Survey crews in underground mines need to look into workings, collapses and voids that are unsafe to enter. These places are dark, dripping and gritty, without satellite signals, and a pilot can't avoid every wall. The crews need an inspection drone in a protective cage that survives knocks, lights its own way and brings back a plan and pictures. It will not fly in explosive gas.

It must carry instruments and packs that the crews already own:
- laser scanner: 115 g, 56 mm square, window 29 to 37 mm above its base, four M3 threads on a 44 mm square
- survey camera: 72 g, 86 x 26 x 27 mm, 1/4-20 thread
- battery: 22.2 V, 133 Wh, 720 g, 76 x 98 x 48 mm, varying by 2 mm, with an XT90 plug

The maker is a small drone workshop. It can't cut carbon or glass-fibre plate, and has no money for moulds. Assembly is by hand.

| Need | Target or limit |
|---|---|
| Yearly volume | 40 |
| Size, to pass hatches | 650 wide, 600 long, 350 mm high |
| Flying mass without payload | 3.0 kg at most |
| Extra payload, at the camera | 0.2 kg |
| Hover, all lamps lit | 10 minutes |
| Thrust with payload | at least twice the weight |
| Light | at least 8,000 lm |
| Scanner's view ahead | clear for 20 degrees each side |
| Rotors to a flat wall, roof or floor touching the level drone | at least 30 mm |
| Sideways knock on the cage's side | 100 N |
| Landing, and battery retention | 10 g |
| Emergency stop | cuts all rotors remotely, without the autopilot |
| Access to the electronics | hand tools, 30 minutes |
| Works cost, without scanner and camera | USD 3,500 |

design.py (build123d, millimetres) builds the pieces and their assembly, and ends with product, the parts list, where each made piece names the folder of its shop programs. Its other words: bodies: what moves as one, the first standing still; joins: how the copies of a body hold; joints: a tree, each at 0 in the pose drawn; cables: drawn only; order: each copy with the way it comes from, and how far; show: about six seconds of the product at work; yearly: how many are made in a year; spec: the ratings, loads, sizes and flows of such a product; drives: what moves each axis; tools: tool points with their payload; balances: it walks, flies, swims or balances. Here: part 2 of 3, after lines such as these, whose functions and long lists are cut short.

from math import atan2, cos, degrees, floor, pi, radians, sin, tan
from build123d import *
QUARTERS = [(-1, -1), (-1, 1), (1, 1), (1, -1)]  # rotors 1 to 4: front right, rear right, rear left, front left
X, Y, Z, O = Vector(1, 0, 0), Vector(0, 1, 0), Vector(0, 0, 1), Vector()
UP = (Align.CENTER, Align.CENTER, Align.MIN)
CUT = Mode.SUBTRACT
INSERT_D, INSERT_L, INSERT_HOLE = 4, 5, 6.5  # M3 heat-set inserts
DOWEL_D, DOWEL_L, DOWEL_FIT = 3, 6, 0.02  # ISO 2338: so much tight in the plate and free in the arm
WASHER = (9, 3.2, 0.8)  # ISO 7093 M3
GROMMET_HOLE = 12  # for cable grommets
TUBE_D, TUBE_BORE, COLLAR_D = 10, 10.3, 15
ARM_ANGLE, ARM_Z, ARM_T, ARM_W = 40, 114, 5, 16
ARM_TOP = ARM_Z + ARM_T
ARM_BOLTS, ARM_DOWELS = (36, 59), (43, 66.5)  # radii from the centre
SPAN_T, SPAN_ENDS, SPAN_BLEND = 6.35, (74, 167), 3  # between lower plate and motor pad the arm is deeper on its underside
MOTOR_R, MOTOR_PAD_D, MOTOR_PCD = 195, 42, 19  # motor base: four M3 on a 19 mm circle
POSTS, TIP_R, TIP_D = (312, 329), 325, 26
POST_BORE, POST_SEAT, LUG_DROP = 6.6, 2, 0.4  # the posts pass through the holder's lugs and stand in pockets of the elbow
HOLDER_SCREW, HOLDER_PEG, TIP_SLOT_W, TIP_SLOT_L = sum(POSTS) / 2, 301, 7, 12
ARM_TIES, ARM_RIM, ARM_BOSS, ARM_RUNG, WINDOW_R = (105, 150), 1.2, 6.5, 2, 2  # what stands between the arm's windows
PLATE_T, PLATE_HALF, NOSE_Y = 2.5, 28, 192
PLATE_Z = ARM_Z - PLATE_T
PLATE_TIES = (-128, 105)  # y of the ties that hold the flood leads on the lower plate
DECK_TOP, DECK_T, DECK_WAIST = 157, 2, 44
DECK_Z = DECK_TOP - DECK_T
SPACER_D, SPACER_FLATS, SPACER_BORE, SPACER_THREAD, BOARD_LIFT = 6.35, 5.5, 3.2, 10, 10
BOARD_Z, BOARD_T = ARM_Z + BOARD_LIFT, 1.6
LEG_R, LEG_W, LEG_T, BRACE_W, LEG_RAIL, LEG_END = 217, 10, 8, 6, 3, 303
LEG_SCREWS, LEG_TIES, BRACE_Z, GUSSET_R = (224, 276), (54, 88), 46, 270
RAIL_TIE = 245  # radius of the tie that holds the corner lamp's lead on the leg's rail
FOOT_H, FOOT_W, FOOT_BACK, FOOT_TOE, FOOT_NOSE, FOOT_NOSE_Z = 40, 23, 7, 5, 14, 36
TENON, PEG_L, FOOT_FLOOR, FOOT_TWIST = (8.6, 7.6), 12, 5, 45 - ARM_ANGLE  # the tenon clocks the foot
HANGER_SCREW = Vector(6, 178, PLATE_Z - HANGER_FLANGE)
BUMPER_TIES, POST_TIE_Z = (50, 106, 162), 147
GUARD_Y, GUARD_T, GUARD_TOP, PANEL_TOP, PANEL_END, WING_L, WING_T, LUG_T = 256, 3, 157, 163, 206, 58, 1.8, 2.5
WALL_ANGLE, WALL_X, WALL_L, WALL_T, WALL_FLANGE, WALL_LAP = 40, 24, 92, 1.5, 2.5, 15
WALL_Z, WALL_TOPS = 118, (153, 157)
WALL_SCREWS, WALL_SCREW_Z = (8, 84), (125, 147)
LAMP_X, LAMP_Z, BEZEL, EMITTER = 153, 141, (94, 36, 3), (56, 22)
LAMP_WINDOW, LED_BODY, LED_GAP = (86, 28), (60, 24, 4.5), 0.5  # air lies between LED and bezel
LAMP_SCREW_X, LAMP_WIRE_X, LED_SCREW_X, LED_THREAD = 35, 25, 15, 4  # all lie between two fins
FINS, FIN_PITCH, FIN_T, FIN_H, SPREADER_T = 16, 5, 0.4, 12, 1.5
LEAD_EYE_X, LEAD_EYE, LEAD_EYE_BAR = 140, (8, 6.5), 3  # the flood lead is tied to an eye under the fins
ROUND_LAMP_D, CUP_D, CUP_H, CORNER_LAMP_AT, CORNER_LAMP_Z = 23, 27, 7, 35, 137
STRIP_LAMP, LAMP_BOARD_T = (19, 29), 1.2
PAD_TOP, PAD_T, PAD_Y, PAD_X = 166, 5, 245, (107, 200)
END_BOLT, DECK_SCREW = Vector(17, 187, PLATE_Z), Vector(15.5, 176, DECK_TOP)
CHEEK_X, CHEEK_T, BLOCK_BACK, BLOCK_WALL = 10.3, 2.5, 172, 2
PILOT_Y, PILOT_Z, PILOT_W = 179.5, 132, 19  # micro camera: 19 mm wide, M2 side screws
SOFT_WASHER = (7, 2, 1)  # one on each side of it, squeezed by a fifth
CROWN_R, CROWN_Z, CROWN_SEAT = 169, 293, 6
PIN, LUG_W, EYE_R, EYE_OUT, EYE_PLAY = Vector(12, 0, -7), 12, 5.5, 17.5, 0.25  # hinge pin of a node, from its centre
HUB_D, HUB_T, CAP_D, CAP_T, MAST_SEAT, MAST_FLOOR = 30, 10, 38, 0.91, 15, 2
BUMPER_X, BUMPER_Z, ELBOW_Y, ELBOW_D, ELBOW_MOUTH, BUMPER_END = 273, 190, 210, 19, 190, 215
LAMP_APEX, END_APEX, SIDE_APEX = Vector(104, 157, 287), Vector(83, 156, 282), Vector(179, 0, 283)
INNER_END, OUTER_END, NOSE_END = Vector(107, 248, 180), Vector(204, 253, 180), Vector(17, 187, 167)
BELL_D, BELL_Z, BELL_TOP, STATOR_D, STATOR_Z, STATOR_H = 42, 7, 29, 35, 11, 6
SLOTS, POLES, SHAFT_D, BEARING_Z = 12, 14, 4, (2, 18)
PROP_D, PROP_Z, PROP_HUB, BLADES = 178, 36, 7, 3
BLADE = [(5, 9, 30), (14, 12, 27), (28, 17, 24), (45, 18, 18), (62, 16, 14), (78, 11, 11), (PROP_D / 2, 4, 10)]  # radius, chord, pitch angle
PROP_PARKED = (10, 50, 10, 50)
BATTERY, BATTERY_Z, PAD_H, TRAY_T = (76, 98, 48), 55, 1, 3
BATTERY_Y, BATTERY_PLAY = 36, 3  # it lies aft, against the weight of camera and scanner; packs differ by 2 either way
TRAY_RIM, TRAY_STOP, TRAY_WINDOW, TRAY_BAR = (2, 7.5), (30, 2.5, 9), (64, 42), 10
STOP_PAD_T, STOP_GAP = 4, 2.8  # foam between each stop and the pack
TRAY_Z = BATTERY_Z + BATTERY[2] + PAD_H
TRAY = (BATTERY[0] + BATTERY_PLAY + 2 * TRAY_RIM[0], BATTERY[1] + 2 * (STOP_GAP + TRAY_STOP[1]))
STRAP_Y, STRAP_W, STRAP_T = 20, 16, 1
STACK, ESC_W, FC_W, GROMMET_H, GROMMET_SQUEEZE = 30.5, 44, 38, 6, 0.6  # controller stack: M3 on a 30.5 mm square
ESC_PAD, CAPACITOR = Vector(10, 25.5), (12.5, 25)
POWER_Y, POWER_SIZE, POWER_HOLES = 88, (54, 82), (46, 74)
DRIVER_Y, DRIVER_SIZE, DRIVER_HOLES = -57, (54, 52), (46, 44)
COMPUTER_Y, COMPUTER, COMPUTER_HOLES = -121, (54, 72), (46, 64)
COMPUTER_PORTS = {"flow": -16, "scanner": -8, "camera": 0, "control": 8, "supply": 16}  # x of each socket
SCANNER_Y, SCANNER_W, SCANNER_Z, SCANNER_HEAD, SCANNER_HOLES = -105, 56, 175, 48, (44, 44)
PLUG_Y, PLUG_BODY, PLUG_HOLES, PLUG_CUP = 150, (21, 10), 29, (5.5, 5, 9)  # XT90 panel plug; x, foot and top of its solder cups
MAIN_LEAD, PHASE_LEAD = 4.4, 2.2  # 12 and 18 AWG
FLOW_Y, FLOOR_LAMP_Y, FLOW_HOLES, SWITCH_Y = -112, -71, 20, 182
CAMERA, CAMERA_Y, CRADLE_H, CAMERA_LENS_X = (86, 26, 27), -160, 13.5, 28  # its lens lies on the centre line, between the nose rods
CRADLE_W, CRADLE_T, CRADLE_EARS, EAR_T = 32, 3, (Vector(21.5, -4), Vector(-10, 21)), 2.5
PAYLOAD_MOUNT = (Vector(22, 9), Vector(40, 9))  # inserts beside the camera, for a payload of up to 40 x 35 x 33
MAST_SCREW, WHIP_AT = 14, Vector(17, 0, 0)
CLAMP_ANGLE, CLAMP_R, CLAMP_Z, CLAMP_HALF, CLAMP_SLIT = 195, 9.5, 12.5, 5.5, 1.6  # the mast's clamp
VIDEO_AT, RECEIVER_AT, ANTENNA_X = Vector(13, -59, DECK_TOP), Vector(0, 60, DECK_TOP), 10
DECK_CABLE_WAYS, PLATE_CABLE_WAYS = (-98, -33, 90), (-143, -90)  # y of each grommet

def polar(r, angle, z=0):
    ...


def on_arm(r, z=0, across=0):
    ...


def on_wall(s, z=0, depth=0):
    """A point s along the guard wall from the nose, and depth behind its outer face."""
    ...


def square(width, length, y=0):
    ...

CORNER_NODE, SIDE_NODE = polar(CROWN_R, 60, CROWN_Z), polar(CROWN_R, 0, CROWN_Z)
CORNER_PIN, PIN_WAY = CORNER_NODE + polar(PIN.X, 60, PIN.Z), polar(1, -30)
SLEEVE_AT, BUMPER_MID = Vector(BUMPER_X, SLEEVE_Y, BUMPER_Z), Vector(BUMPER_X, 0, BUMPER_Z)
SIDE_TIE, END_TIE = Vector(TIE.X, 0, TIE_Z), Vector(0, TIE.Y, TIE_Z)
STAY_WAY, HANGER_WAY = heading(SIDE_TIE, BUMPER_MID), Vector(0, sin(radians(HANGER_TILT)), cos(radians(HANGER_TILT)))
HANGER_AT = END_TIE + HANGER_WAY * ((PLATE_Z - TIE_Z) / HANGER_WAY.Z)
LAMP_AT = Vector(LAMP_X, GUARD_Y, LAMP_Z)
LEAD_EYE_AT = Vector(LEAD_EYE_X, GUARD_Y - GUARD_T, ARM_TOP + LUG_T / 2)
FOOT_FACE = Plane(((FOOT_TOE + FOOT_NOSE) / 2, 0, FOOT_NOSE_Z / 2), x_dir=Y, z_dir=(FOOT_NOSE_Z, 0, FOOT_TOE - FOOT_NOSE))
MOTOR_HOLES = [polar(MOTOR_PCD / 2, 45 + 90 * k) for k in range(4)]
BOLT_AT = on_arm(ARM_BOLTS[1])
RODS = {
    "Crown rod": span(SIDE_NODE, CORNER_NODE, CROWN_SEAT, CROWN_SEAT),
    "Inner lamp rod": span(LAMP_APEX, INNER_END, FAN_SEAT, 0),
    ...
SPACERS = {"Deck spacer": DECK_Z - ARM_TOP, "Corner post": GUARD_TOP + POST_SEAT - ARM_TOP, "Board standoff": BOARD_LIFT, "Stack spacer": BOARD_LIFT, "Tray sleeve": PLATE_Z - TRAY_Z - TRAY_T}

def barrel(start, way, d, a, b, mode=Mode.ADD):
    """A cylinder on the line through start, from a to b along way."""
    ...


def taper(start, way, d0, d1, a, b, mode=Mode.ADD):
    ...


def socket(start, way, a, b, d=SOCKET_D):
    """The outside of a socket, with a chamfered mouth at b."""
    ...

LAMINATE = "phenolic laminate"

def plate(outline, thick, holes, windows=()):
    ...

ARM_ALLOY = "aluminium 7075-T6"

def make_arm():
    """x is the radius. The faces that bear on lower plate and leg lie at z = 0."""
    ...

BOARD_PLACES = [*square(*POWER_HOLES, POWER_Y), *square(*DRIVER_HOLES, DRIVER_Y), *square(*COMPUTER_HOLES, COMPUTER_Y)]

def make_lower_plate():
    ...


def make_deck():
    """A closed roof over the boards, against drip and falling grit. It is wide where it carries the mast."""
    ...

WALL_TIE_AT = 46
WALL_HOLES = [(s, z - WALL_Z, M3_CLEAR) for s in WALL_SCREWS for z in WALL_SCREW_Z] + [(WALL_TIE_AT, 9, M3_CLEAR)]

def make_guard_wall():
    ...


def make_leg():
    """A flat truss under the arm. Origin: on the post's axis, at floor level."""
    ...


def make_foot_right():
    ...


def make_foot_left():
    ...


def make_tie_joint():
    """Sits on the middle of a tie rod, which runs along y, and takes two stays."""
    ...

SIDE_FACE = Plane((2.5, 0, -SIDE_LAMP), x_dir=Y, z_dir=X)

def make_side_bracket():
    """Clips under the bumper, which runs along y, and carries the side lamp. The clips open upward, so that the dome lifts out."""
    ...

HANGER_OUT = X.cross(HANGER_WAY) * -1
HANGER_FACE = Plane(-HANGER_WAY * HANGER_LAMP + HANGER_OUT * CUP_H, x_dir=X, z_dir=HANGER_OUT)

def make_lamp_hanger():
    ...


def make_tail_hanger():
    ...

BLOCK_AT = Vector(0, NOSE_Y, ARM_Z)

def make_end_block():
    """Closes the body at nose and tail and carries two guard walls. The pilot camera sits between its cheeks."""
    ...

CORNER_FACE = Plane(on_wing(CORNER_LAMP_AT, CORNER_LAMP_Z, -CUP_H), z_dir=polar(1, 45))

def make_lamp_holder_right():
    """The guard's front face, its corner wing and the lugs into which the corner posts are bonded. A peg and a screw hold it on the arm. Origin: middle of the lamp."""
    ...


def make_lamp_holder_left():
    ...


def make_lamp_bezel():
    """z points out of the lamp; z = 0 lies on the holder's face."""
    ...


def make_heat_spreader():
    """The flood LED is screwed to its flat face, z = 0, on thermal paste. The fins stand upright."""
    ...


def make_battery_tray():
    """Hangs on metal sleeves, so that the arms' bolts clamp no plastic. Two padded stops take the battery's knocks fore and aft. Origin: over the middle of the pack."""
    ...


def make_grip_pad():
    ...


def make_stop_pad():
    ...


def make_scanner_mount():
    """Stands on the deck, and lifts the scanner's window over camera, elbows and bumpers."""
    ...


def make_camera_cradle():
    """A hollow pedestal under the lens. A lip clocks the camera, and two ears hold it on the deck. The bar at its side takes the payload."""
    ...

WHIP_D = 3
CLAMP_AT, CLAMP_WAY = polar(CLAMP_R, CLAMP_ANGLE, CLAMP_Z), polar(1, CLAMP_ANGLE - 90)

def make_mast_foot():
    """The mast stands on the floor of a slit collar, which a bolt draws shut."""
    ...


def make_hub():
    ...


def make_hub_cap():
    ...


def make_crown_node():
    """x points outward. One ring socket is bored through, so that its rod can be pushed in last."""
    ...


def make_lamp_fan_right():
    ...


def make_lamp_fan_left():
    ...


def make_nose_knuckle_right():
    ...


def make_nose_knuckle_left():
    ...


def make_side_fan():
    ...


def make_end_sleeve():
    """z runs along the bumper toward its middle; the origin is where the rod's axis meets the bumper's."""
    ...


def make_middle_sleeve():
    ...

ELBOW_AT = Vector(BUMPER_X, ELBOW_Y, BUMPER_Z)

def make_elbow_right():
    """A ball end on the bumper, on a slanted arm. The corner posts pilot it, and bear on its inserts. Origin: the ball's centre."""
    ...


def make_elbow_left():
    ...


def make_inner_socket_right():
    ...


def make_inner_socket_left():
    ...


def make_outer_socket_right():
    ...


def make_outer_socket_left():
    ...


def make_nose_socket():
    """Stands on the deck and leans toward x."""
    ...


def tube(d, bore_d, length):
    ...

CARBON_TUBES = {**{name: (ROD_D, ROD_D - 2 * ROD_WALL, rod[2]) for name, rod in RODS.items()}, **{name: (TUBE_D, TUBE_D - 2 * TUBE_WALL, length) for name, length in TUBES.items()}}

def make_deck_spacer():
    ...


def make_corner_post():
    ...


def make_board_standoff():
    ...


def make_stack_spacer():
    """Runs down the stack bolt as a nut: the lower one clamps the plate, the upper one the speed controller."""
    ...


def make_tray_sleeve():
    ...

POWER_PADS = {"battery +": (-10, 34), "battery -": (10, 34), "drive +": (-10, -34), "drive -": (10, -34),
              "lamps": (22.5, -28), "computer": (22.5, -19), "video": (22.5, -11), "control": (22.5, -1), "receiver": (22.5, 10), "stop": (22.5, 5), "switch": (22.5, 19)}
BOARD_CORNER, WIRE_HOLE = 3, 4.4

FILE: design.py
def bare_board(size, screws, holes=()):
    with BuildSketch() as outline:
        RectangleRounded(*size, BOARD_CORNER)
    return plate(outline.sketch, BOARD_T, [*[(x, y, SPACER_BORE) for x, y in square(*screws)], *holes])


def make_power_board():
    return bare_board(POWER_SIZE, POWER_HOLES, [(*at, WIRE_HOLE) for name, at in POWER_PADS.items() if name[-1] in "+-"])


def make_lamp_driver():
    return bare_board(DRIVER_SIZE, DRIVER_HOLES)


# ---- Standard parts
def screw(d, length, head_d, head_h, key, button=False):
    with BuildPart() as part:
        Cylinder(head_d / 2, head_h, align=UP)
        fillet(part.edges().group_by(Axis.Z)[-1], head_h - 0.3 if button else 0.25)
        barrel(O, -Z, d, 0, length)
        with BuildSketch(Plane.XY.offset(head_h)):
            RegularPolygon(key / 2, 6, major_radius=False)
        extrude(amount=-0.55 * head_h, mode=CUT)
    return part.part


def cap_screw(length):  # ISO 4762 M3
    return screw(3, length, 5.5, 3, 2.5)


def button_screw(length):  # ISO 7380 M3
    return screw(3, length, 5.7, 1.65, 2, True)


def locknut(d, flats, hex_h, height):  # ISO 10511
    with BuildPart() as part:
        with BuildSketch():
            RegularPolygon(flats / 2, 6, major_radius=False)
        extrude(amount=hex_h)
        Cylinder(flats / 2 - 0.2, height, align=UP)
        barrel(O, Z, d, 0, height, CUT)
    return part.part


def make_dowel():
    with BuildPart() as pin:
        Cylinder(DOWEL_D / 2, DOWEL_L, align=UP)
        chamfer(pin.edges().filter_by(GeomType.CIRCLE), 0.3)
    return pin.part


def make_insert():
    with BuildPart() as part:
        barrel(O, -Z, INSERT_D, 0, INSERT_L)
        barrel(O, -Z, 3, 0, INSERT_L, CUT)
    return part.part


# ---- The motor, a bought unit
BASE_T, POST_D, BEARING = 4, 12, (SHAFT_D, 9, 4)
CAN_T, BELL_RIM, STUD_D, STUD_TOP = 1.5, 24, 5, 52


def make_motor_base():
    """x points along the arm; the leads leave toward -x."""
    with BuildPart() as base:
        with BuildSketch():
            Circle(STATOR_D / 2 + 1)
            with PolarLocations(12, 4):
                SlotOverall(9, 7, rotation=90, mode=CUT)
        extrude(amount=BASE_T)
        Cylinder(POST_D / 2, BEARING_Z[1] + BEARING[2], align=UP)
        Cylinder(POST_D / 2 + 1, STATOR_Z, align=UP)
        barrel(O, Z, BEARING[1] - 1.4, 0, BELL_TOP, CUT)
        barrel(O, Z, BEARING[1], 0, BEARING_Z[0] + BEARING[2], CUT)
        barrel(O, Z, BEARING[1], BEARING_Z[1], BELL_TOP, CUT)
        for hole in MOTOR_HOLES:
            barrel(hole, Z, 3, 0, BASE_T, CUT)
    return base.part


TOOTH_W, COIL = 3.2, (11, 15.6)


def make_motor_stator():
    with BuildPart() as stator:
        with BuildSketch():
            Circle(STATOR_D / 2)
            Circle(COIL[1] + 0.6, mode=CUT)
            with PolarLocations(STATOR_D / 2, SLOTS, 180 / SLOTS):
                Rectangle(5, 2, mode=CUT)
            Circle(COIL[0] - 1.5)
            with PolarLocations(13, SLOTS):
                Rectangle(8, TOOTH_W)
            Circle(POST_D / 2, mode=CUT)
        extrude(amount=STATOR_H)
    return stator.part


def make_motor_winding():
    with BuildPart() as winding:
        with BuildSketch(Plane.YZ.offset(COIL[0])):
            with Locations((0, STATOR_H / 2)):
                RectangleRounded(TOOTH_W + 2.4, STATOR_H + 5, 2.2)
                Rectangle(TOOTH_W, STATOR_H, mode=CUT)
        coil = extrude(amount=COIL[1] - COIL[0], mode=Mode.PRIVATE)
        with PolarLocations(0, SLOTS):
            add(coil)
        barrel(O, -Z, 2 * COIL[0] + 2, 0.8, 2)
        barrel(O, -Z, 2 * COIL[0] - 2, 0.8, 2, CUT)
    return winding.part


def make_motor_bell():
    inner, collar = BELL_D / 2 - CAN_T, 6.5
    with BuildPart() as bell:
        with BuildSketch(Plane.XZ):
            Polygon((inner, BELL_Z), (BELL_D / 2, BELL_Z), (BELL_D / 2, BELL_RIM + 1.5), (BELL_D / 2 - 3, BELL_TOP - 1), (collar + 1, BELL_TOP), (collar, BELL_TOP + 1), (collar, PROP_Z),
                    (STUD_D / 2, PROP_Z), (STUD_D / 2, STUD_TOP - 0.5), (STUD_D / 2 - 0.5, STUD_TOP), (0, STUD_TOP), (0, BELL_TOP + 2), (SHAFT_D / 2, BELL_TOP + 2), (SHAFT_D / 2, BEARING_Z[1] + BEARING[2]),
                    (2.7, BEARING_Z[1] + BEARING[2]), (2.7, BELL_RIM - 1), (5, BELL_TOP - 2.5), (BELL_D / 2 - 4, BELL_TOP - 3), (inner, BELL_RIM), align=None)
        revolve(axis=Axis.Z)
        with BuildSketch(Plane.XY.offset(BELL_RIM)):
            with PolarLocations(12.6, 6):
                SlotOverall(9.5, 7.5, rotation=90)
        extrude(amount=BELL_TOP - BELL_RIM, mode=CUT)
    return bell.part


def make_motor_magnets():
    outer = BELL_D / 2 - CAN_T
    with BuildPart() as magnets:
        barrel(O, Z, 2 * outer, 0, STATOR_H + 3)
        barrel(O, Z, STATOR_D + 0.8, 0, STATOR_H + 3, CUT)
        with PolarLocations(outer, POLES):
            Box(6, 1.4, STATOR_H + 2, align=UP, mode=CUT)
    return magnets.part


def make_motor_shaft():
    """With the head of its retaining screw under the lower bearing."""
    with BuildPart() as shaft:
        barrel(O, Z, SHAFT_D, BEARING_Z[0], BELL_TOP + 2)
        barrel(O, Z, 5.4, 0.4, BEARING_Z[0])
    return shaft.part


def propeller():
    """Turns anticlockwise from above."""
    sections = []
    for radius, chord, pitch in BLADE:
        edge, camber = polar(chord / 2, pitch), polar(0.05 * chord, pitch + 90)
        thick = polar(0.4 + (1 - radius / BLADE[-1][0]) ** 2, pitch + 90)
        with BuildSketch(Plane((radius, 0, PROP_HUB / 2), x_dir=Y, z_dir=X)) as section:
            with BuildLine():
                ThreePointArc(edge, camber + thick, -edge)
                ThreePointArc(-edge, camber * 0.5 - thick * 1.4, edge)
            make_face()
        sections.append(section.sketch)
    with BuildPart() as part:
        blade = loft(sections, mode=Mode.PRIVATE)
        Cylinder(7, PROP_HUB, align=UP)
        with PolarLocations(0, BLADES):
            add(blade)
        barrel(O, Z, STUD_D + 0.05, 0, PROP_HUB, CUT)  # propeller seat: 5 mm bore, M5 nut
    return part.part


def make_propeller_ccw():
    return propeller()


def make_propeller_cw():
    return mirror(propeller(), Plane.XZ)


# ---- Other bought units
def slab(size, radius, holes=(), parts=()):
    """A rounded board or case on z = 0, with blocks (x, y, z, width, length, height) on it and holes (x, y, d) through it."""
    with BuildPart() as unit:
        with BuildSketch():
            RectangleRounded(*size[:2], radius)
        extrude(amount=size[2])
        for x, y, z, *block in parts:
            with Locations((x, y, z)):
                Box(*block, align=UP)
        for x, y, d in holes:
            barrel(Vector(x, y), Z, d, 0, size[2], CUT)
    return unit.part


def make_flood_led():
    with BuildPart() as led:
        add(slab(LED_BODY, 0.5, parts=[(0, 0, LED_BODY[2], *EMITTER, 1.5)]))
        for s in (-1, 1):
            barrel(X * s * LED_SCREW_X, Z, 2, 0, LED_THREAD, CUT)
    return led.part


def make_strip_lamp():
    return slab((*STRIP_LAMP, LAMP_BOARD_T), 1, parts=[(0, 0, LAMP_BOARD_T, STRIP_LAMP[0] - 2, STRIP_LAMP[1] - 3, 0.8)])


def make_round_lamp():
    with BuildPart() as lamp:
        Cylinder(ROUND_LAMP_D / 2, LAMP_BOARD_T, align=UP)
        Cylinder(ROUND_LAMP_D / 2 - 1.5, LAMP_BOARD_T + 1, align=UP)
        fillet(lamp.edges().group_by(Axis.Z)[-1], 0.6)
    return lamp.part


def make_floor_lamp():
    """Lights the floor for the flow sensor: 900 cd, so 100 lux from a height of 3 m."""
    with BuildPart() as lamp:
        add(slab((FLOW_HOLES + 6, 16, 4), 3, [(s * FLOW_HOLES / 2, 0, 2) for s in (-1, 1)]))
        socket(O, Z, 4, 12, 14)
    return lamp.part


def make_speed_controller():
    switches = [(sx * 14, y, BOARD_T, 6, 5, 1) for sx in (-1, 1) for y in (-8.5, -2.8, 2.8, 8.5)]
    pads = [(sx * 21, y, BOARD_T, 2, 3, 0.6) for sx in (-1, 1) for y in (-11, -7, -3, 3, 7, 11)]
    return slab((ESC_W, ESC_W, BOARD_T), 3, [(x, y, SPACER_BORE) for x, y in square(STACK, STACK)], [*switches, *pads, (0, ESC_PAD.Y - 0.5, 0, 2 * ESC_PAD.X + 8, 8, BOARD_T), (0, 0, BOARD_T, 18, 22, 3), (0, -19, BOARD_T, 12, 4, 3)])


def make_flight_controller():
    plugs = [(x, y, BOARD_T, w, n, 4) for x, y, w, n in ((0, -16.5, 18, 4), (0, 16.5, 18, 4), (-16.5, 0, 4, 18), (16.5, 0, 4, 18))]
    return slab((FC_W, FC_W, BOARD_T), 3, [(x, y, 4) for x, y in square(STACK, STACK)], [*plugs, (0, 0, BOARD_T, 14, 14, 1.4)])


def make_grommet():
    with BuildPart() as grommet:
        Cylinder(3, GROMMET_H, align=UP)
        barrel(O, Z, 6, (GROMMET_H - BOARD_T) / 2, (GROMMET_H + BOARD_T) / 2, CUT)
        Cylinder(2, GROMMET_H, align=UP)
        Cylinder(1.5, GROMMET_H, align=UP, mode=CUT)
    return grommet.part


def sheet_grommet(thick, opening):
    """z = 0 is the underside of the sheet. An opening smaller than the bore lies in a membrane on top."""
    with BuildPart() as grommet:
        barrel(O, Z, GROMMET_HOLE + 4, -1.5, thick + 1.5)
        fillet(grommet.edges().filter_by(GeomType.CIRCLE), 0.9)
        barrel(O, Z, GROMMET_HOLE + 4, 0, thick, CUT)
        barrel(O, Z, GROMMET_HOLE, 0, thick)
        barrel(O, Z, GROMMET_HOLE - 3, -1.5, thick + 0.9, CUT)
        barrel(O, Z, opening, 0, thick + 1.5, CUT)
    return grommet.part


def make_cable_grommet():
    return sheet_grommet(PLATE_T, GROMMET_HOLE - 3)


def make_deck_grommet():
    """Its membrane is sealed round the leads with silicone."""
    return sheet_grommet(DECK_T, 6)


def make_capacitor():
    """Lies between the speed controller's supply pads; z runs along the can."""
    with BuildPart() as can:
        Cylinder(CAPACITOR[0] / 2, CAPACITOR[1], align=UP)
        fillet(can.edges().filter_by(GeomType.CIRCLE), 0.8)
    return can.part


def make_computer():
    sink = [(0, 0, BOARD_T, 38, 44, 4), *[(x, 0, BOARD_T + 4, 1.2, 44, 9) for x in range(-18, 19, 6)]]
    sockets = [(x, COMPUTER[1] / 2 - 5, BOARD_T, 7, 9, 5) for x in COMPUTER_PORTS.values()]
    return slab((*COMPUTER, BOARD_T), 3, [(x, y, SPACER_BORE) for x, y in square(*COMPUTER_HOLES)], sink + sockets)


SCANNER_BASE, SCANNER_H = 18, 41


def make_scanner():
    """Scans one plane, which only rods, mast and antennas cross. It gives the plan of a drift; the depth sensor adds roof and floor ahead."""
    with BuildPart() as scanner:
        with BuildSketch():
            RectangleRounded(SCANNER_W, SCANNER_W, 6)
        extrude(amount=SCANNER_BASE)
        Cylinder(SCANNER_HEAD / 2, SCANNER_H, align=UP)
        fillet(scanner.edges().group_by(Axis.Z)[-1], 3)
        barrel(O, Z, SCANNER_HEAD + 1, SCANNER_H - 12, SCANNER_H - 4, CUT)
        barrel(O, Z, SCANNER_HEAD - 2, SCANNER_H - 12, SCANNER_H - 4)
        for x, y in square(*SCANNER_HOLES):
            barrel(Vector(x, y), Z, 3, 0, 9, CUT)
    return scanner.part


CAMERA_FACE = Plane((0, -CAMERA[1] / 2, CAMERA[2] / 2), x_dir=X, z_dir=-Y)
CAMERA_GLASS = (CAMERA[0] - 30, CAMERA[2] - 6, -12)  # width, height, x of its middle


def make_camera():
    """Looks ahead; the drone yaws to film all round."""
    with BuildPart() as case:
        with BuildSketch(CAMERA_FACE):
            RectangleRounded(CAMERA[0], CAMERA[2], 6)
        extrude(amount=-CAMERA[1])
        fillet(case.edges().group_by(Axis.Y)[0], 1)
        with BuildSketch(CAMERA_FACE):
            with Locations((CAMERA_GLASS[2], 0)):
                RectangleRounded(*CAMERA_GLASS[:2], 4)
        extrude(amount=-1, mode=CUT)
        with BuildSketch(Plane.XY.offset(CAMERA[2])):
            with Locations((-14, -5)):
                SlotOverall(42, 5)
        extrude(amount=-1.5, mode=CUT)  # vent
        lens = CAMERA_FACE.origin + X * CAMERA_LENS_X
        barrel(lens, -Y, 21, 0, 3)
        barrel(lens, -Y, 17, -1, 3, CUT)
        barrel(X * CAMERA_LENS_X, Z, 6.35, 0, 8, CUT)  # 1/4-20 tripod thread
    return case.part


def make_camera_window():
    """The depth sensor looks through its outer end, past the nose rod."""
    return slab((*CAMERA_GLASS[:2], 1), 4)


def make_camera_lens():
    with BuildPart() as lens:
        Cylinder(8.5, 5.5, align=UP)
        fillet(lens.edges().group_by(Axis.Z)[-1], 1.4)
    return lens.part


def make_pilot_camera():
    """Looks along -y; the origin lies between its side screws."""
    with BuildPart() as camera:
        Box(PILOT_W, 12, PILOT_W)
        socket(O, -Y, 6, 15, 14)
        for s in (-1, 1):
            barrel(O, X * s, 2, PILOT_W / 2 - 4, PILOT_W / 2, CUT)
    return camera.part


def make_flow_sensor():
    return slab((FLOW_HOLES + 8, 16, 4), 2, [(s * FLOW_HOLES / 2, 0, 2) for s in (-1, 1)], [(-3.5, 0, 4, 6, 6, 4), (4, 0, 4, 5, 9, 2)])


def make_video_transmitter():
    with BuildPart() as unit:
        add(slab((30, 30, 4), 2, parts=[(x, 0, 4, 1.2, 26, 3) for x in range(-13, 4, 4)]))
        barrel(X * ANTENNA_X, Z, 6.35, 4, 11)  # SMA socket, 1/4-36
    return unit.part


ANTENNA_SEAT, ANTENNA_BEND, ANTENNA_LEAN, ANTENNA_HEAD = 6, 105, 48, (19, 16)


def make_antenna():
    """An SMA nut, a bent stalk and a round head."""
    tip = Vector(ANTENNA_BEND * (1 - cos(radians(ANTENNA_LEAN))), 0, 10 + ANTENNA_BEND * sin(radians(ANTENNA_LEAN)))
    way = Vector(sin(radians(ANTENNA_LEAN)), 0, cos(radians(ANTENNA_LEAN)))
    with BuildPart() as antenna:
        barrel(tip, way, ANTENNA_HEAD[0], -1, ANTENNA_HEAD[1])
        fillet(antenna.edges().filter_by(GeomType.CIRCLE), 3)
        with BuildSketch():
            RegularPolygon(4, 6, major_radius=False)
        extrude(amount=10)
        with BuildSketch(Plane.XY.offset(10)):
            Circle(1.7)
        revolve(axis=Axis((ANTENNA_BEND, 0, 10), Y), revolution_arc=ANTENNA_LEAN)
        barrel(O, Z, 6.35, 0, 5, CUT)
    return antenna.part


def make_receiver():
    return slab((18, 24, 5), 1.5)


def make_whip():
    with BuildPart() as whip:
        Cylinder(WHIP_D / 2, 95, align=UP)
        fillet(whip.edges().group_by(Axis.Z)[-1], 1)
    return whip.part


def make_arming_switch():
    with BuildPart() as switch:
        with Locations((0, 0, -DECK_T - 11)):
            Box(13, 8, 11, align=UP)
            Box(10, 0.8, 10)
        barrel(O, Z, 6, -DECK_T, 5)
        taper(O, Z, 2.7, 3.3, 5, 14.5)
    return switch.part


BALANCE_LEAD = (10, 7, 26)
BALANCE_AT, BALANCE_WAY = Vector(-BATTERY[0] / 2, -BATTERY[1] / 2 + 2, 3), Vector(-3, -0.4, 2).normalized()


def make_battery():
    with BuildPart() as pack:
        Box(*BATTERY, align=UP)
        fillet(pack.edges(), 3)
        with Locations(Plane(BALANCE_AT, x_dir=Y.cross(BALANCE_WAY).cross(BALANCE_WAY), z_dir=BALANCE_WAY)):
            Box(*BALANCE_LEAD)  # balance lead
    return pack.part


def make_balance_plug():
    with BuildPart() as plug:
        add(slab((14, 9, 9), 1))
        Box(*BALANCE_LEAD[:2], 4, mode=CUT)
    return plug.part


def make_strap():
    """Runs round battery and tray."""
    height = TRAY_Z + TRAY_T - BATTERY_Z
    corners = [(BATTERY[0] / 2 - 1.5, 0), (BATTERY[0] / 2, 1.5), (TRAY[0] / 2, height - TRAY_T - TRAY_RIM[1]), (TRAY[0] / 2, height)]
    with BuildPart() as strap:
        with BuildSketch(Plane.XZ):
            inside = Polygon(*corners, *[(-x, z) for x, z in corners[::-1]], align=None)
            offset(amount=STRAP_T)
            add(inside, mode=CUT)
        extrude(amount=STRAP_W / 2, both=True)
    return strap.part


def make_battery_socket():
    """Its flange lies on the lower plate, z = 0; its mouth looks down."""
    with BuildPart() as plug:
        add(slab((PLUG_HOLES + 7, PLUG_BODY[1] + 2, 5), 2, [(s * PLUG_HOLES / 2, 0, 3) for s in (-1, 1)]))
        with BuildSketch():
            RectangleRounded(*PLUG_BODY, 3.4)
        extrude(amount=-12)
        with Locations((0, 0, -12)):
            Box(PLUG_BODY[0] - 3, PLUG_BODY[1] - 3, 10, align=UP, mode=CUT)
        for s in (-1, 1):
            barrel(X * s * PLUG_CUP[0], Z, 5, *PLUG_CUP[1:])
    return plug.part


def make_terminal_boot():
    """Shrunk over a solder cup and its lead."""
    cup = PLUG_CUP[2] - PLUG_CUP[1]
    with BuildPart() as boot:
        socket(O, Z, 0, cup + 3, 7)
        barrel(O, Z, 5.04, 0, cup, CUT)
        barrel(O, Z, MAIN_LEAD + 0.2, 0, cup + 3, CUT)
    return boot.part


def make_battery_plug():
    return slab((*PLUG_BODY, 14), 2, parts=[(0, 0, 14, PLUG_BODY[0] - 2.96, PLUG_BODY[1] - 2.96, 10)])


TIE_BAND = (2.5, 0.8)


def cable_tie(corners, head, round_d=None):
    """A band round the outline that the corners give, and round a tube if there is one; its head lies at the point head."""
    with BuildSketch() as bundle:
        Polygon(*corners, align=None)
        if round_d:
            Circle(round_d / 2)
    with BuildPart() as tie:
        with BuildSketch():
            add(bundle.sketch)
            offset(amount=TIE_BAND[1])
            with Locations(head):
                Rectangle(4.5, 4.5)
            add(bundle.sketch, mode=CUT)
        extrude(amount=TIE_BAND[0] / 2, both=True)
    return tie.part


def make_leg_tie():
    w, t = LEG_W / 2, LEG_T / 2
    return cable_tie([(w, -t), (w, t), (-w, t), (-w - 2.4, 1.5), (-w - 2.4, -1.5), (-w, -t)], (-w - 5, 0))


def make_arm_tie():
    w, t = ARM_W / 2, SPAN_T / 2
    return cable_tie([(w, -t), (w, t), (4, t + 2.4), (-4, t + 2.4), (-w, t), (-w, -t), (-4, -t - 2.4), (4, -t - 2.4)], (w + 2.6, 0))


def make_wall_tie():
    low = WALL_HOLES[-1][1] - 0.9
    return cable_tie([(0, 0), (WALL_T, 0), (WALL_T + 2.6, 2), (WALL_T + 2.6, low), (0, low)], (WALL_T + 5.2, 4))


def make_plate_tie():
    w = PLATE_HALF
    return cable_tie([(w, -PLATE_T), (w, 0), (w - 1, 1.6), (1 - w, 1.6), (-w, 0), (-w, -PLATE_T)], (0, -PLATE_T - 2.6))

def make_holder_tie():
    near, far, t = LEAD_EYE[1] - LEAD_EYE_BAR, LEAD_EYE[1] + 2, LUG_T / 2
    return cable_tie([(near, -t), (far, -t), (far, t), (near, t)], (far + 2.6, 0))


def make_rail_tie():
    """Its head lies in the arm's window."""
    w, t = LEG_T / 2, LEG_RAIL / 2
    return cable_tie([(-w, -t), (w + 2.3, -t), (w + 2.3, 0.4), (w, t), (-w, t)], (0, t + 2.6))


def tube_tie(d):
    r = d / 2
    return cable_tie([(0.6 * r, -0.76 * r), (r + 2.2, -1.2), (r + 2.2, 1.2), (0.6 * r, 0.76 * r)], (r + 4.8, 0), d)


def make_bumper_tie():
    return tube_tie(TUBE_D)


def make_post_tie():
    return tube_tie(SPACER_D)


# ---- Placing
def flip(v, quarter):
    return Vector(v.X * quarter[0], v.Y * quarter[1], v.Z)


def aim(point, way, x_dir=None):
    return Plane(point, x_dir=x_dir, z_dir=way).location


def four(point, way=Z, x_dir=None):
    """One place in each quarter, with z along way."""
    return [aim(flip(point, q), flip(way, q), x_dir and flip(x_dir, q)) for q in QUARTERS]


def pair(point, way=Z, x_dir=X, hand=1):
    """The front and the rear place of a right-hand (1) or left-hand (-1) piece."""
    return [aim(flip(point, q), flip(way, q), x_dir * q[1]) for q in QUARTERS if q[0] * q[1] == hand]


def sides(point, way=Z, x_dir=None):
    return four(point, way, x_dir)[1:3]


def ends(point, way=Z, x_dir=None):
    return four(point, way, x_dir)[0:2]


def each(*groups):
    """Several sets of four places, quarter by quarter."""
    return [place for quarter in zip(*groups) for place in quarter]


def grid(size, y, z, way=Z):
    return [aim(Vector(x, v, z), way) for x, v in square(*size, y)]


ARM_WAY, ARM_ACROSS, WALL_OUT = polar(1, ARM_ANGLE), polar(1, ARM_ANGLE + 90), polar(1, WALL_ANGLE + 90)
ARMS, MOTORS = four(Z * ARM_Z, Z, ARM_WAY), four(on_arm(MOTOR_R, ARM_TOP), Z, ARM_WAY)
ROTORS = [place * Rot(0, 0, angle) for place, angle in zip(MOTORS, PROP_PARKED)]
FEET = four(on_arm(LEG_R), Z, polar(1, 45))
NODES = [Location(polar(CROWN_R, 60 * k, CROWN_Z), (0, 0, 60 * k)) for k in range(6)]
BRACKETS = sides(BUMPER_MID, STAY_WAY, Y.cross(STAY_WAY))
LAMPS = four(LAMP_AT, Y, X)
NOSE, TAIL = Rot(0, 0, 180), Location()
WALLS = [aim(flip(on_wall(0, WALL_Z, WALL_T * (q[0] != q[1])), q), flip(polar(1, WALL_ANGLE), q).cross(Z), flip(polar(1, WALL_ANGLE), q)) for q in QUARTERS]
BOARD_SPOTS = [Vector(x, y, ARM_Z) for x, y in BOARD_PLACES]
ESC_TOP = BOARD_Z + BOARD_T
GROMMET_Z = ESC_TOP + BOARD_LIFT
CAMERA_AT, PACK_AT = Vector(-CAMERA_LENS_X, CAMERA_Y, DECK_TOP + CRADLE_H), Vector(0, BATTERY_Y, BATTERY_Z)
SINK_BACK = -GUARD_T - SPREADER_T
PINS = [(flip(CORNER_PIN, q), flip(PIN_WAY, q)) for q in QUARTERS] + [(flip(SIDE_NODE + PIN, q), Y) for q in QUARTERS[1:3]]
BUMPER_LEAD, POST_LEAD = Vector(-0.8, 0, -0.6), polar(1, ARM_ANGLE - 100)  # the sides of bumper and outer post on which the side lamp's lead lies
CRADLE_SPOTS = [ear + Y * CAMERA_Y for ear in CRADLE_EARS]
WALL_SPOTS = [on_wall(s, z) for s in WALL_SCREWS for z in WALL_SCREW_Z]


def rods(name, how=four):
    return how(*RODS[name][:2])


if __name__ == "__main__":
    arm, wall, leg, tie_joint, bracket, block = make_arm(), make_guard_wall(), make_leg(), make_tie_joint(), make_side_bracket(), make_end_block()
    foot_r, foot_l, stop_pad, dowel, boot = make_foot_right(), make_foot_left(), make_stop_pad(), make_dowel(), make_terminal_boot()
    holder_r, holder_l, elbow_r, elbow_l = make_lamp_holder_right(), make_lamp_holder_left(), make_elbow_right(), make_elbow_left()
    bezel, spreader, flood, strip, spot = make_lamp_bezel(), make_heat_spreader(), make_flood_led(), make_strip_lamp(), make_round_lamp()
    node, side_fan, end_sleeve, middle_sleeve, nose_socket = make_crown_node(), make_side_fan(), make_end_sleeve(), make_middle_sleeve(), make_nose_socket()
    fan_r, fan_l, knuckle_r, knuckle_l = make_lamp_fan_right(), make_lamp_fan_left(), make_nose_knuckle_right(), make_nose_knuckle_left()
    inner_r, inner_l, outer_r, outer_l = make_inner_socket_right(), make_inner_socket_left(), make_outer_socket_right(), make_outer_socket_left()
    stick = {name: tube(*size) for name, size in CARBON_TUBES.items()}
    deck_spacer, post, board_standoff, stack_spacer, tray_sleeve = make_deck_spacer(), make_corner_post(), make_board_standoff(), make_stack_spacer(), make_tray_sleeve()
    base, stator, winding, bell, magnets, shaft = make_motor_base(), make_motor_stator(), make_motor_winding(), make_motor_bell(), make_motor_magnets(), make_motor_shaft()
    bearing, ccw, cw = tube(BEARING[1], BEARING[0], BEARING[2]), make_propeller_ccw(), make_propeller_cw()
    cap, button = {n: cap_screw(n) for n in (10, 12, 16, 40, 50)}, {n: button_screw(n) for n in (6, 8, 10, 20, 25, 35)}
    nut, prop_nut, insert, m2, tapper = locknut(3, 5.5, 2.4, 4), locknut(5, 8, 4.7, 6.2), make_insert(), {n: screw(2, n, 3.8, 2, 1.5) for n in (5, 6)}, screw(2.2, 6.5, 4.2, 1.8, 1.5, True)
    washer, soft_washer, grommet, cable_grommet, deck_grommet = tube(*WASHER), tube(*SOFT_WASHER), make_grommet(), make_cable_grommet(), make_deck_grommet()
    strap, leg_tie, arm_tie, wall_tie, bumper_tie, post_tie = make_strap(), make_leg_tie(), make_arm_tie(), make_wall_tie(), make_bumper_tie(), make_post_tie()
    plate_tie, holder_tie, rail_tie = make_plate_tie(), make_holder_tie(), make_rail_tie()
    assembly = Compound(children=[
        Pos(0, 0, PLATE_Z) * make_lower_plate(),  # Lower plate-1
        Pos(0, 0, DECK_Z) * make_deck(),  # Deck-1
        *[Pos(0, y, PLATE_Z) * cable_grommet for y in PLATE_CABLE_WAYS],  # Cable grommet
        *[Pos(0, y, DECK_Z) * deck_grommet for y in DECK_CABLE_WAYS],  # Deck grommet
        *[place * arm for place in ARMS],  # Arm
        *[place * dowel for place in each(*[four(on_arm(r, PLATE_Z)) for r in ARM_DOWELS])],  # Arm dowel
        *[place * deck_spacer for place in four(BOLT_AT + Z * ARM_TOP)],  # Deck spacer
        *[end * Pos(BLOCK_AT) * block for end in (NOSE, TAIL)],  # End block
        *[place * wall for place in WALLS],  # Guard wall
        *[place * holder_r for place in pair(LAMP_AT)],  # Lamp holder right
        *[place * holder_l for place in pair(LAMP_AT, hand=-1)],  # Lamp holder left
        *[place * post for place in each(*[four(on_arm(r, ARM_TOP)) for r in POSTS])],  # Corner post
        *[place * bezel for place in LAMPS],  # Lamp bezel
        *[place * Pos(0, 0, -GUARD_T) * flood for place in LAMPS],  # Flood LED
        *[place * aim(-Z * GUARD_T, -Z, X) * spreader for place in LAMPS],  # Heat spreader
        *[place * Pos(0, 0, -LAMP_BOARD_T) * spot for place in (*four(CORNER_FACE.origin, CORNER_FACE.z_dir), NOSE * Pos(HANGER_AT) * HANGER_FACE.location)],  # Round lamp
        *[place * FOOT_FACE.location * Pos(0, 0, -LAMP_BOARD_T) * strip for place in FEET],  # Strip lamp
        *[place * SIDE_FACE.location * Pos(0, 0, -LAMP_BOARD_T) * strip for place in BRACKETS],  # Strip lamp
        *[place * leg for place in four(on_arm(LEG_R), Z, ARM_WAY)],  # Leg
        *[place * foot_r for place in FEET[0::2]],  # Foot right
        *[place * foot_l for place in FEET[1::2]],  # Foot left
        *[place * tie_joint for place in (*ends(END_TIE, HANGER_WAY, HANGER_OUT), *sides(SIDE_TIE, STAY_WAY, Y.cross(STAY_WAY)))],  # Tie joint
        *[place * bracket for place in BRACKETS],  # Side bracket
        NOSE * Pos(HANGER_AT) * make_lamp_hanger(),  # Lamp hanger-1
        TAIL * Pos(HANGER_AT) * make_tail_hanger(),  # Tail hanger-1
        *[place * stick["Cross tie"] for place in rods("Cross tie", ends)],  # Cross tie
        *[place * stick["Side tie"] for place in rods("Side tie", sides)],  # Side tie
        *[place * stick["Side stay"] for place in rods("Side stay")],  # Side stay
        *[place * stick["Hanger rod"] for place in rods("Hanger rod")],  # Hanger rod
        Pos(0, 0, DECK_TOP) * make_mast_foot(),  # Mast foot-1
        Pos(0, 0, DECK_TOP + MAST_FLOOR) * stick["Mast"],  # Mast-1
        Pos(0, 0, CROWN_Z) * make_hub(),  # Hub-1
        Pos(0, 0, CROWN_Z + HUB_T / 2) * make_hub_cap(),  # Hub cap-1
        *[place * node for place in NODES],  # Crown node
        *[place * aim(-X * CROWN_SEAT, -X) * stick["Crown rod"] for place in NODES],  # Crown rod
        *[place * aim(polar(CROWN_SEAT, 120), polar(1, 120)) * stick["Crown rod"] for place in NODES],  # Crown rod
        *[place * fan_r for place in pair(CORNER_PIN)],  # Lamp fan right
        *[place * fan_l for place in pair(CORNER_PIN, hand=-1)],  # Lamp fan left
        *[place * knuckle_r for place in pair(CORNER_PIN)],  # Nose knuckle right
        *[place * knuckle_l for place in pair(CORNER_PIN, hand=-1)],  # Nose knuckle left
        *[place * side_fan for place in sides(SIDE_NODE + PIN, Z, X)],  # Side fan
        *[place * stick["Inner lamp rod"] for place in rods("Inner lamp rod")],  # Inner lamp rod
        *[place * stick["Outer lamp rod"] for place in rods("Outer lamp rod")],  # Outer lamp rod
        *[place * stick["Nose rod"] for place in rods("Nose rod")],  # Nose rod
        *[place * stick["Long bumper rod"] for place in rods("Long bumper rod")],  # Long bumper rod
        *[place * stick["Short bumper rod"] for place in rods("Short bumper rod", sides)],  # Short bumper rod
        *[place * stick["Lamp rail"] for place in rods("Lamp rail")],  # Lamp rail
        *[place * inner_r for place in pair(Vector(PAD_X[0], PAD_Y, PAD_TOP))],  # Inner socket right
        *[place * inner_l for place in pair(Vector(PAD_X[0], PAD_Y, PAD_TOP), hand=-1)],  # Inner socket left
        *[place * outer_r for place in pair(Vector(PAD_X[1], PAD_Y, PAD_TOP))],  # Outer socket right
        *[place * outer_l for place in pair(Vector(PAD_X[1], PAD_Y, PAD_TOP), hand=-1)],  # Outer socket left
        *[place * nose_socket for place in four(Vector(NOSE_END.X, NOSE_END.Y, DECK_TOP), Z, Vector(END_APEX.X - NOSE_END.X, END_APEX.Y - NOSE_END.Y))],  # Nose socket
        *[place * end_sleeve for place in four(SLEEVE_AT, -Y, SIDE_APEX - BUMPER_MID)],  # End sleeve
        *[place * middle_sleeve for place in sides(BUMPER_MID, Y, SIDE_APEX - BUMPER_MID)],  # Middle sleeve
        *[place * stick["Bumper"] for place in sides(BUMPER_MID - Y * BUMPER_END, Y)],  # Bumper
        *[place * elbow_r for place in pair(ELBOW_AT)],  # Elbow right
        *[place * elbow_l for place in pair(ELBOW_AT, hand=-1)],  # Elbow left
        *[place * base for place in MOTORS],  # Motor base
        *[place * Pos(0, 0, STATOR_Z) * stator for place in MOTORS],  # Motor stator
        *[place * Pos(0, 0, STATOR_Z) * winding for place in MOTORS],  # Motor winding
        *[place * Pos(0, 0, z) * bearing for place in MOTORS for z in BEARING_Z],  # Motor bearing
        *[place * bell for place in ROTORS],  # Motor bell
        *[place * Pos(0, 0, STATOR_Z - 1) * magnets for place in ROTORS],  # Motor magnets
        *[place * shaft for place in ROTORS],  # Motor shaft
        *[place * Pos(0, 0, PROP_Z) * ccw for place in ROTORS[0::2]],  # Propeller CCW
        *[place * Pos(0, 0, PROP_Z) * cw for place in ROTORS[1::2]],  # Propeller CW
        *[place * Pos(0, 0, PROP_Z + PROP_HUB) * prop_nut for place in ROTORS],  # Propeller nut
        Pos(0, BATTERY_Y, TRAY_Z) * make_battery_tray(),  # Battery tray-1
        *[place * tray_sleeve for place in four(BOLT_AT + Z * (TRAY_Z + TRAY_T))],  # Tray sleeve
        Pos(0, BATTERY_Y, TRAY_Z - PAD_H) * make_grip_pad(),  # Grip pad-1
        *[Pos(0, BATTERY_Y) * place * stop_pad for place in ends(Vector(0, BATTERY[1] / 2 + STOP_GAP, TRAY_Z - TRAY_STOP[2] / 2 - 1), -Y, X)],  # Stop pad
        Pos(PACK_AT) * make_battery(),  # Battery-1
        aim(PACK_AT + BALANCE_AT + BALANCE_WAY * (BALANCE_LEAD[2] / 2 - 2), BALANCE_WAY, Y.cross(BALANCE_WAY).cross(BALANCE_WAY)) * make_balance_plug(),  # Balance plug-1
        *[Pos(PACK_AT + Y * s * STRAP_Y) * strap for s in (-1, 1)],  # Battery strap
        Pos(0, PLUG_Y, ARM_Z) * make_battery_socket(),  # Battery socket-1
        *[Pos(s * PLUG_CUP[0], PLUG_Y, ARM_Z + PLUG_CUP[1]) * boot for s in (-1, 1)],  # Terminal boot
        Pos(0, PLUG_Y, ARM_Z - 26) * make_battery_plug(),  # Battery plug-1
        *[Pos(at) * board_standoff for at in BOARD_SPOTS],  # Board standoff
        *[place * stack_spacer for z in (ARM_Z, ESC_TOP) for place in grid((STACK, STACK), 0, z)],  # Stack spacer
        Pos(0, POWER_Y, BOARD_Z) * make_power_board(),  # Power board-1
        Pos(0, DRIVER_Y, BOARD_Z) * make_lamp_driver(),  # Lamp driver-1
        Pos(0, COMPUTER_Y, BOARD_Z) * make_computer(),  # Computer-1
        Pos(0, 0, BOARD_Z) * make_speed_controller(),  # Speed controller-1
        aim(Vector(0, FC_W / 2 + 1.5, ESC_TOP + CAPACITOR[0] / 2), Y) * make_capacitor(),  # Capacitor-1
        *[place * grommet for place in grid((STACK, STACK), 0, GROMMET_Z)],  # Grommet
        Pos(0, 0, GROMMET_Z + (GROMMET_H - BOARD_T) / 2) * make_flight_controller(),  # Flight controller-1
        Pos(0, SCANNER_Y, DECK_TOP) * make_scanner_mount(),  # Scanner mount-1
        Pos(0, SCANNER_Y, SCANNER_Z) * make_scanner(),  # Laser scanner-1
        Pos(0, CAMERA_Y, DECK_TOP) * make_camera_cradle(),  # Camera cradle-1
        Pos(CAMERA_AT) * make_camera(),  # Survey camera-1
        Pos(CAMERA_AT) * CAMERA_FACE.location * Pos(CAMERA_GLASS[2], 0, -1) * make_camera_window(),  # Camera window-1
        Pos(CAMERA_AT) * CAMERA_FACE.location * Pos(CAMERA_LENS_X, 0, -1) * make_camera_lens(),  # Camera lens-1
        Pos(0, -PILOT_Y, PILOT_Z) * make_pilot_camera(),  # Pilot camera-1
        *[aim(Vector(s * PILOT_W / 2, -PILOT_Y, PILOT_Z), X * s) * soft_washer for s in (-1, 1)],  # Soft washer
        aim(Vector(0, FLOW_Y, PLATE_Z), -Z, X) * make_flow_sensor(),  # Flow sensor-1
        aim(Vector(0, FLOOR_LAMP_Y, PLATE_Z), -Z, X) * make_floor_lamp(),  # Floor lamp-1
        Pos(VIDEO_AT) * make_video_transmitter(),  # Video transmitter-1
        Pos(VIDEO_AT + Vector(ANTENNA_X, 0, ANTENNA_SEAT)) * make_antenna(),  # Video antenna-1
        Pos(RECEIVER_AT) * make_receiver(),  # Receiver-1
        Pos(WHIP_AT + Z * (DECK_TOP + MAST_FLOOR)) * make_whip(),  # Whip antenna-1
        Pos(0, SWITCH_Y, DECK_TOP) * make_arming_switch(),  # Arming switch-1
        Pos(0, SWITCH_Y, DECK_TOP) * locknut(6, 8, 1.6, 1.6),  # Switch nut-1
        *[place * leg_tie for place in each(*[four(on_arm(LEG_R, z), Z, ARM_WAY) for z in LEG_TIES])],  # Leg tie
        *[place * arm_tie for place in each(*[four(on_arm(r, ARM_TOP - SPAN_T / 2), ARM_WAY, ARM_ACROSS) for r in ARM_TIES])],  # Arm tie
        *[aim(flip(on_wall(WALL_TIE_AT, WALL_Z), q), Z.cross(flip(WALL_OUT, q)), flip(-WALL_OUT, q)) * wall_tie for q in QUARTERS],  # Wall tie
        *[place * bumper_tie for y in BUMPER_TIES for place in sides(BUMPER_MID + Y * y, Y, BUMPER_LEAD)],  # Bumper tie
        *[place * post_tie for place in sides(on_arm(POSTS[1], POST_TIE_Z), Z, POST_LEAD)],  # Post tie
        *[aim(Vector(0, y, ARM_Z), -Y, X) * plate_tie for y in PLATE_TIES],  # Plate tie
        *[place * holder_tie for place in four(LEAD_EYE_AT, X, -Y)],  # Holder tie
        *[aim(flip(on_arm(RAIL_TIE, ARM_Z - LEG_RAIL / 2), q), flip(ARM_ACROSS, q).cross(Z), flip(ARM_ACROSS, q)) * rail_tie for q in QUARTERS],  # Rail tie
        *[place * cap[12] for place in four(on_arm(ARM_BOLTS[0], PLATE_Z), -Z)],  # Root bolt
        *[place * nut for place in four(on_arm(ARM_BOLTS[0], ARM_TOP))],  # Root nut
        *[place * washer for place in four(BOLT_AT + Z * (TRAY_Z + TRAY_T), -Z)],  # Tray washer
        *[place * button[20] for place in four(BOLT_AT + Z * (TRAY_Z + TRAY_T - WASHER[2]), -Z)],  # Tray bolt
        *[place * button[8] for place in (*four(BOLT_AT + Z * DECK_TOP), *four(DECK_SCREW))],  # Deck screw
        *[place * aim(hole - Z * ARM_T, -Z) * button[8] for place in MOTORS for hole in MOTOR_HOLES],  # Motor screw
        *[place * button[10] for place in each(*[four(on_arm(r, ARM_TOP)) for r in LEG_SCREWS])],  # Leg screw
        *[place * cap[10] for place in four(on_arm(LEG_R, FOOT_H - PEG_L - FOOT_FLOOR), -Z)],  # Foot screw
        *[place * button[10] for place in four(on_arm(HOLDER_SCREW, ARM_Z), -Z)],  # Holder screw
        *[place * button[6] for place in each(*[four(at, WALL_OUT) for at in WALL_SPOTS])],  # Wall screw
        *[place * button[10] for place in four(HANGER_SCREW, -Z)],  # Hanger screw
        *[place * cap[50] for place in each(*[four(on_arm(r, ARM_Z), -Z) for r in POSTS], four(END_BOLT, -Z))],  # Dome bolt
        *[place * button[10] for place in each(*[four(Vector(x, PAD_Y, PAD_TOP - PAD_T), -Z) for x in PAD_X])],  # Socket screw
        *[aim(at - way * EYE_OUT, -way) * cap[40] for at, way in PINS],  # Hinge bolt
        *[aim(at + way * EYE_OUT, way) * nut for at, way in PINS],  # Hinge nut
        Pos(0, 0, CROWN_Z + HUB_T / 2 + CAP_T) * button[6],  # Cap screw-1
        *[place * aim(Vector(s * LAMP_SCREW_X, 0, SINK_BACK), -Z) * tapper for place in LAMPS for s in (-1, 1)],  # Lamp screw
        *[place * aim(Vector(s * LED_SCREW_X, 0, SINK_BACK), -Z) * m2[5] for place in LAMPS for s in (-1, 1)],  # LED screw
        *[Pos(at + Z * (BOARD_LIFT + BOARD_T)) * button[6] for at in BOARD_SPOTS],  # Board screw
        *[aim(at - Z * PLATE_T, -Z) * button[6] for at in BOARD_SPOTS],  # Board screw
        *[place * button[35] for place in grid((STACK, STACK), 0, PLATE_Z, -Z)],  # Stack bolt
        *[place * nut for place in grid((STACK, STACK), 0, GROMMET_Z + GROMMET_H - GROMMET_SQUEEZE)],  # Stack nut
        *[place * button[25] for place in grid(SCANNER_HOLES, SCANNER_Y, DECK_Z, -Z)],  # Scanner screw
        *[aim(Vector(s * PLUG_HOLES / 2, PLUG_Y, PLATE_Z), -Z) * button[6] for s in (-1, 1)],  # Plug screw
        *[Pos(0, s * MAST_SCREW, DECK_TOP + EAR_T) * button[10] for s in (-1, 1)],  # Mast screw
        *[aim(Vector(0, s * MAST_SCREW, DECK_Z), -Z) * nut for s in (-1, 1)],  # Mast nut
        aim(CLAMP_AT + Z * DECK_TOP + CLAMP_WAY * CLAMP_HALF, CLAMP_WAY) * cap[16],  # Clamp bolt-1
        aim(CLAMP_AT + Z * DECK_TOP - CLAMP_WAY * CLAMP_HALF, -CLAMP_WAY) * nut,  # Clamp nut-1
        *[Pos(at + Z * (DECK_TOP + EAR_T)) * button[10] for at in CRADLE_SPOTS],  # Cradle screw
        *[aim(at + Z * DECK_Z, -Z) * nut for at in CRADLE_SPOTS],  # Cradle nut
        *[aim(Vector(s * (CHEEK_X + CHEEK_T), -PILOT_Y, PILOT_Z), X * s) * m2[6] for s in (-1, 1)],  # Sensor screw
        *[Pos(s * FLOW_HOLES / 2, y, ARM_Z) * m2[6] for y in (FLOW_Y, FLOOR_LAMP_Y) for s in (-1, 1)],  # Sensor screw
        aim(Vector(0, CAMERA_Y, CAMERA_AT.Z - CRADLE_T), -Z) * screw(6.35, 9.5, 11.1, 3.4, 4, True),  # Tripod screw-1
        *[place * insert for place in each(*[four(on_arm(r, ARM_Z)) for r in LEG_SCREWS], four(on_arm(LEG_R, FOOT_H - PEG_L), -Z))],  # Leg insert
        *[place * insert for place in each(*[four(at - WALL_OUT * WALL_T, WALL_OUT) for at in WALL_SPOTS])],  # Wall insert
        *[place * insert for place in each(four(DECK_SCREW - Z * DECK_T), four(Vector(HANGER_SCREW.X, HANGER_SCREW.Y, ARM_Z), -Z))],  # Block insert
        *[place * insert for place in four(on_arm(HOLDER_SCREW, ARM_TOP), -Z)],  # Holder insert
        *[Pos(at + Y * CAMERA_Y + Z * (DECK_TOP + CRADLE_H)) * insert for at in PAYLOAD_MOUNT],  # Cradle insert
        *[place * insert for place in each(*[four(on_arm(r, GUARD_TOP + POST_SEAT), -Z) for r in POSTS], *[four(Vector(x, PAD_Y, PAD_TOP), -Z) for x in PAD_X], four(Vector(NOSE_END.X, NOSE_END.Y, DECK_TOP), -Z))],  # Dome insert
        Pos(0, 0, CROWN_Z + HUB_T / 2) * insert,  # Dome insert-21
    ])

BLACK, ORANGE, CARBON = "#141414 plastic", "#ff5a1e plastic", "#1b1c1e plastic"
STAINLESS, CARBON_DENSITY = "black stainless steel", 1.5e-3  # grams a cubic millimetre
MOTOR = "brushless outrunner motor 3506 1300 rpm/V 24 V 40 A, 12 slots, 14 poles"
CAMERA_UNIT = "8K survey camera with depth sensor 5 V 4 W"
PACK = "lithium polymer battery 6S 22.2 V 6000 mAh 133 Wh 30C with protection, thermistor and balance lead"


def made(names, material, finish):
    return {name: {"folder": name.lower().replace(" ", "_"), "material": material, "finish": finish} for name in names}


def bought(what, finish, grams, **more):
    return {"bought": what, "finish": finish, "grams": grams, **more}


def thread(start, end, d=3, pitch=0.5, male=False):
    return {"male": male, "d": d, "pitch": pitch, "from": start, "to": end}


def both_hands(*names):
    return [f"{name} {hand}" for name in names for hand in ("right", "left")]


# Mines are wet and the frame shakes: fasteners are black stainless steel, and each metric screw that has no locknut goes in with threadlocker
FASTENERS = {
    "Root bolt": "ISO4762 M3x12", "Tray bolt": "ISO7380 M3x20", "Deck screw": "ISO7380 M3x8", "Motor screw": "ISO7380 M3x8", "Leg screw": "ISO7380 M3x10",
    "Foot screw": "ISO4762 M3x10", "Wall screw": "ISO7380 M3x6", "Hanger screw": "ISO7380 M3x10", "Dome bolt": "ISO4762 M3x50", "Socket screw": "ISO7380 M3x10",
    "Holder screw": "ISO7380 M3x10", "LED screw": "ISO4762 M2x5",
    "Hinge bolt": "ISO4762 M3x40", "Cap screw": "ISO7380 M3x6", "Lamp screw": "TAPPING 2.2x6.5", "Board screw": "ISO7380 M3x6", "Stack bolt": "ISO7380 M3x35",
    "Scanner screw": "ISO7380 M3x25", "Plug screw": "ISO7380 M3x6", "Mast screw": "ISO7380 M3x10", "Clamp bolt": "ISO4762 M3x16", "Cradle screw": "ISO7380 M3x10", "Sensor screw": "ISO4762 M2x6", "Propeller nut": "ISO7040 M5",
    **dict.fromkeys(["Root nut", "Hinge nut", "Cradle nut", "Clamp nut", "Stack nut", "Mast nut"], "ISO10511 M3"),
}
UNDERSIDE_THREADS = [thread([s * FLOW_HOLES / 2, 0, 0], [s * FLOW_HOLES / 2, 0, 4], 2, 0.4) for s in (-1, 1)]
PIECES = {
    **made(["Lower plate", "Deck", "Guard wall"], LAMINATE, CARBON),
    **made(["Arm"], ARM_ALLOY, "black anodised"),

    **{name: bought(f"carbon fibre tube {d:g} x {bore_d:g}, {length:g} long", CARBON, round(pi / 4 * (d**2 - bore_d**2) * length * CARBON_DENSITY, 1), material="carbon fibre")
       for name, (d, bore_d, length) in CARBON_TUBES.items()},
    **made(["Leg", "Tie joint", "Side bracket", "Lamp hanger", "Tail hanger", "End block", "Nose socket", "Mast foot", "Scanner mount", "Camera cradle", "Battery tray", *both_hands("Foot", "Lamp holder")], "PA12", BLACK),
    **made(["Hub", "Crown node", "Side fan", "End sleeve", "Middle sleeve", *both_hands("Lamp fan", "Nose knuckle", "Inner socket", "Outer socket", "Elbow")], "PA12", ORANGE),
    **made(["Lamp bezel"], "ASA", "#d8321a plastic"),
    **made(["Grip pad"], "rubber EPDM", "black rubber"),
    **made(["Stop pad"], "foam", "black foam"),
    **made(["Heat spreader"], "aluminium 6063-T6", "dark grey anodised"),
    **made(["Hub cap"], "aluminium 5052-H32", "aluminium"),
    **made(SPACERS, "aluminium 6061-T6", "black anodised"),
    **made(["Power board", "Lamp driver"], "FR4", "black"),
    **{name: {"bought": size, "finish": STAINLESS} for name, size in FASTENERS.items()},
    **{f"{name} insert": {"bought": "INSERT M3x5"} for name in ("Leg", "Wall", "Block", "Holder", "Dome", "Cradle")},
    "Arm dowel": {"bought": "ISO2338 3x6", "finish": "stainless steel"},
    "Motor base": bought(MOTOR, "#1a1a1a paint", 9, threads=[thread(hole, hole + Z * BASE_T) for hole in MOTOR_HOLES]),
    "Motor stator": bought(MOTOR, "steel", 17),
    "Motor winding": bought(MOTOR, "copper", 10),
    "Motor bearing": bought(MOTOR, "steel", 1),
    "Motor bell": bought(MOTOR, "#22262c paint", 18, threads=[thread(Z * (PROP_Z + PROP_HUB - 2), Z * STUD_TOP, STUD_D, 0.8, True)]),
    "Motor magnets": bought(MOTOR, "nickel", 8),
    "Motor shaft": bought(MOTOR, "steel", 3),
    "Propeller CCW": bought("propeller 7 x 4 inch, three blades, anticlockwise", "#2c3540 plastic", 8, material="PA6-GF30"),
    "Propeller CW": bought("propeller 7 x 4 inch, three blades, clockwise", "#2c3540 plastic", 8, material="PA6-GF30"),
    "Flood LED": bought("COB LED module 15 V 12 W 2100 lm with 47k thermistor", "#d6d23c plastic", 9, threads=[thread([s * LED_SCREW_X, 0, 0], [s * LED_SCREW_X, 0, LED_THREAD], 2, 0.4) for s in (-1, 1)]),
    "Floor lamp": bought("30 degree LED spot lamp 12 V 2 W 240 lm", "aluminium", 4, threads=UNDERSIDE_THREADS),
    "Round lamp": bought("round COB LED lamp 12 V 0.8 W 110 lm", "#dcdc5a plastic", 2),
    "Strip lamp": bought("COB LED lamp 12 V 0.8 W 110 lm", "#d6d23c plastic", 2),
    "Battery": bought(PACK, "#7a1216 plastic", 720),
    "Balance plug": bought(PACK, "white plastic", 2),
    "Battery plug": bought("XT90-S anti-spark plug 90 A, 180 A peak", "#1a1a1a plastic", 8),
    "Battery socket": bought("XT90E panel socket 90 A, 180 A peak", "#1a1a1a plastic", 10, threads=[thread([s * PLUG_HOLES / 2, 0, 0], [s * PLUG_HOLES / 2, 0, 5]) for s in (-1, 1)]),
    "Terminal boot": bought("adhesive-lined heat-shrink sleeve 9 x 7", "black rubber", 0.2, material="rubber EPDM"),
    "Battery strap": bought("hook-and-loop battery strap 16 x 400", "#5a1012 plastic", 4, material="fabric"),
    "Speed controller": bought("four-channel brushless speed controller 24 V 4 x 55 A, conformally coated", "#20242a plastic", 16),
    "Capacitor": bought("electrolytic capacitor 1000 uF 50 V", "#6b6a3a paint", 4.5),
    "Flight controller": bought("flight controller with inertial unit and barometer 5 V 2 W, conformally coated", "#2a2e36 plastic", 9),
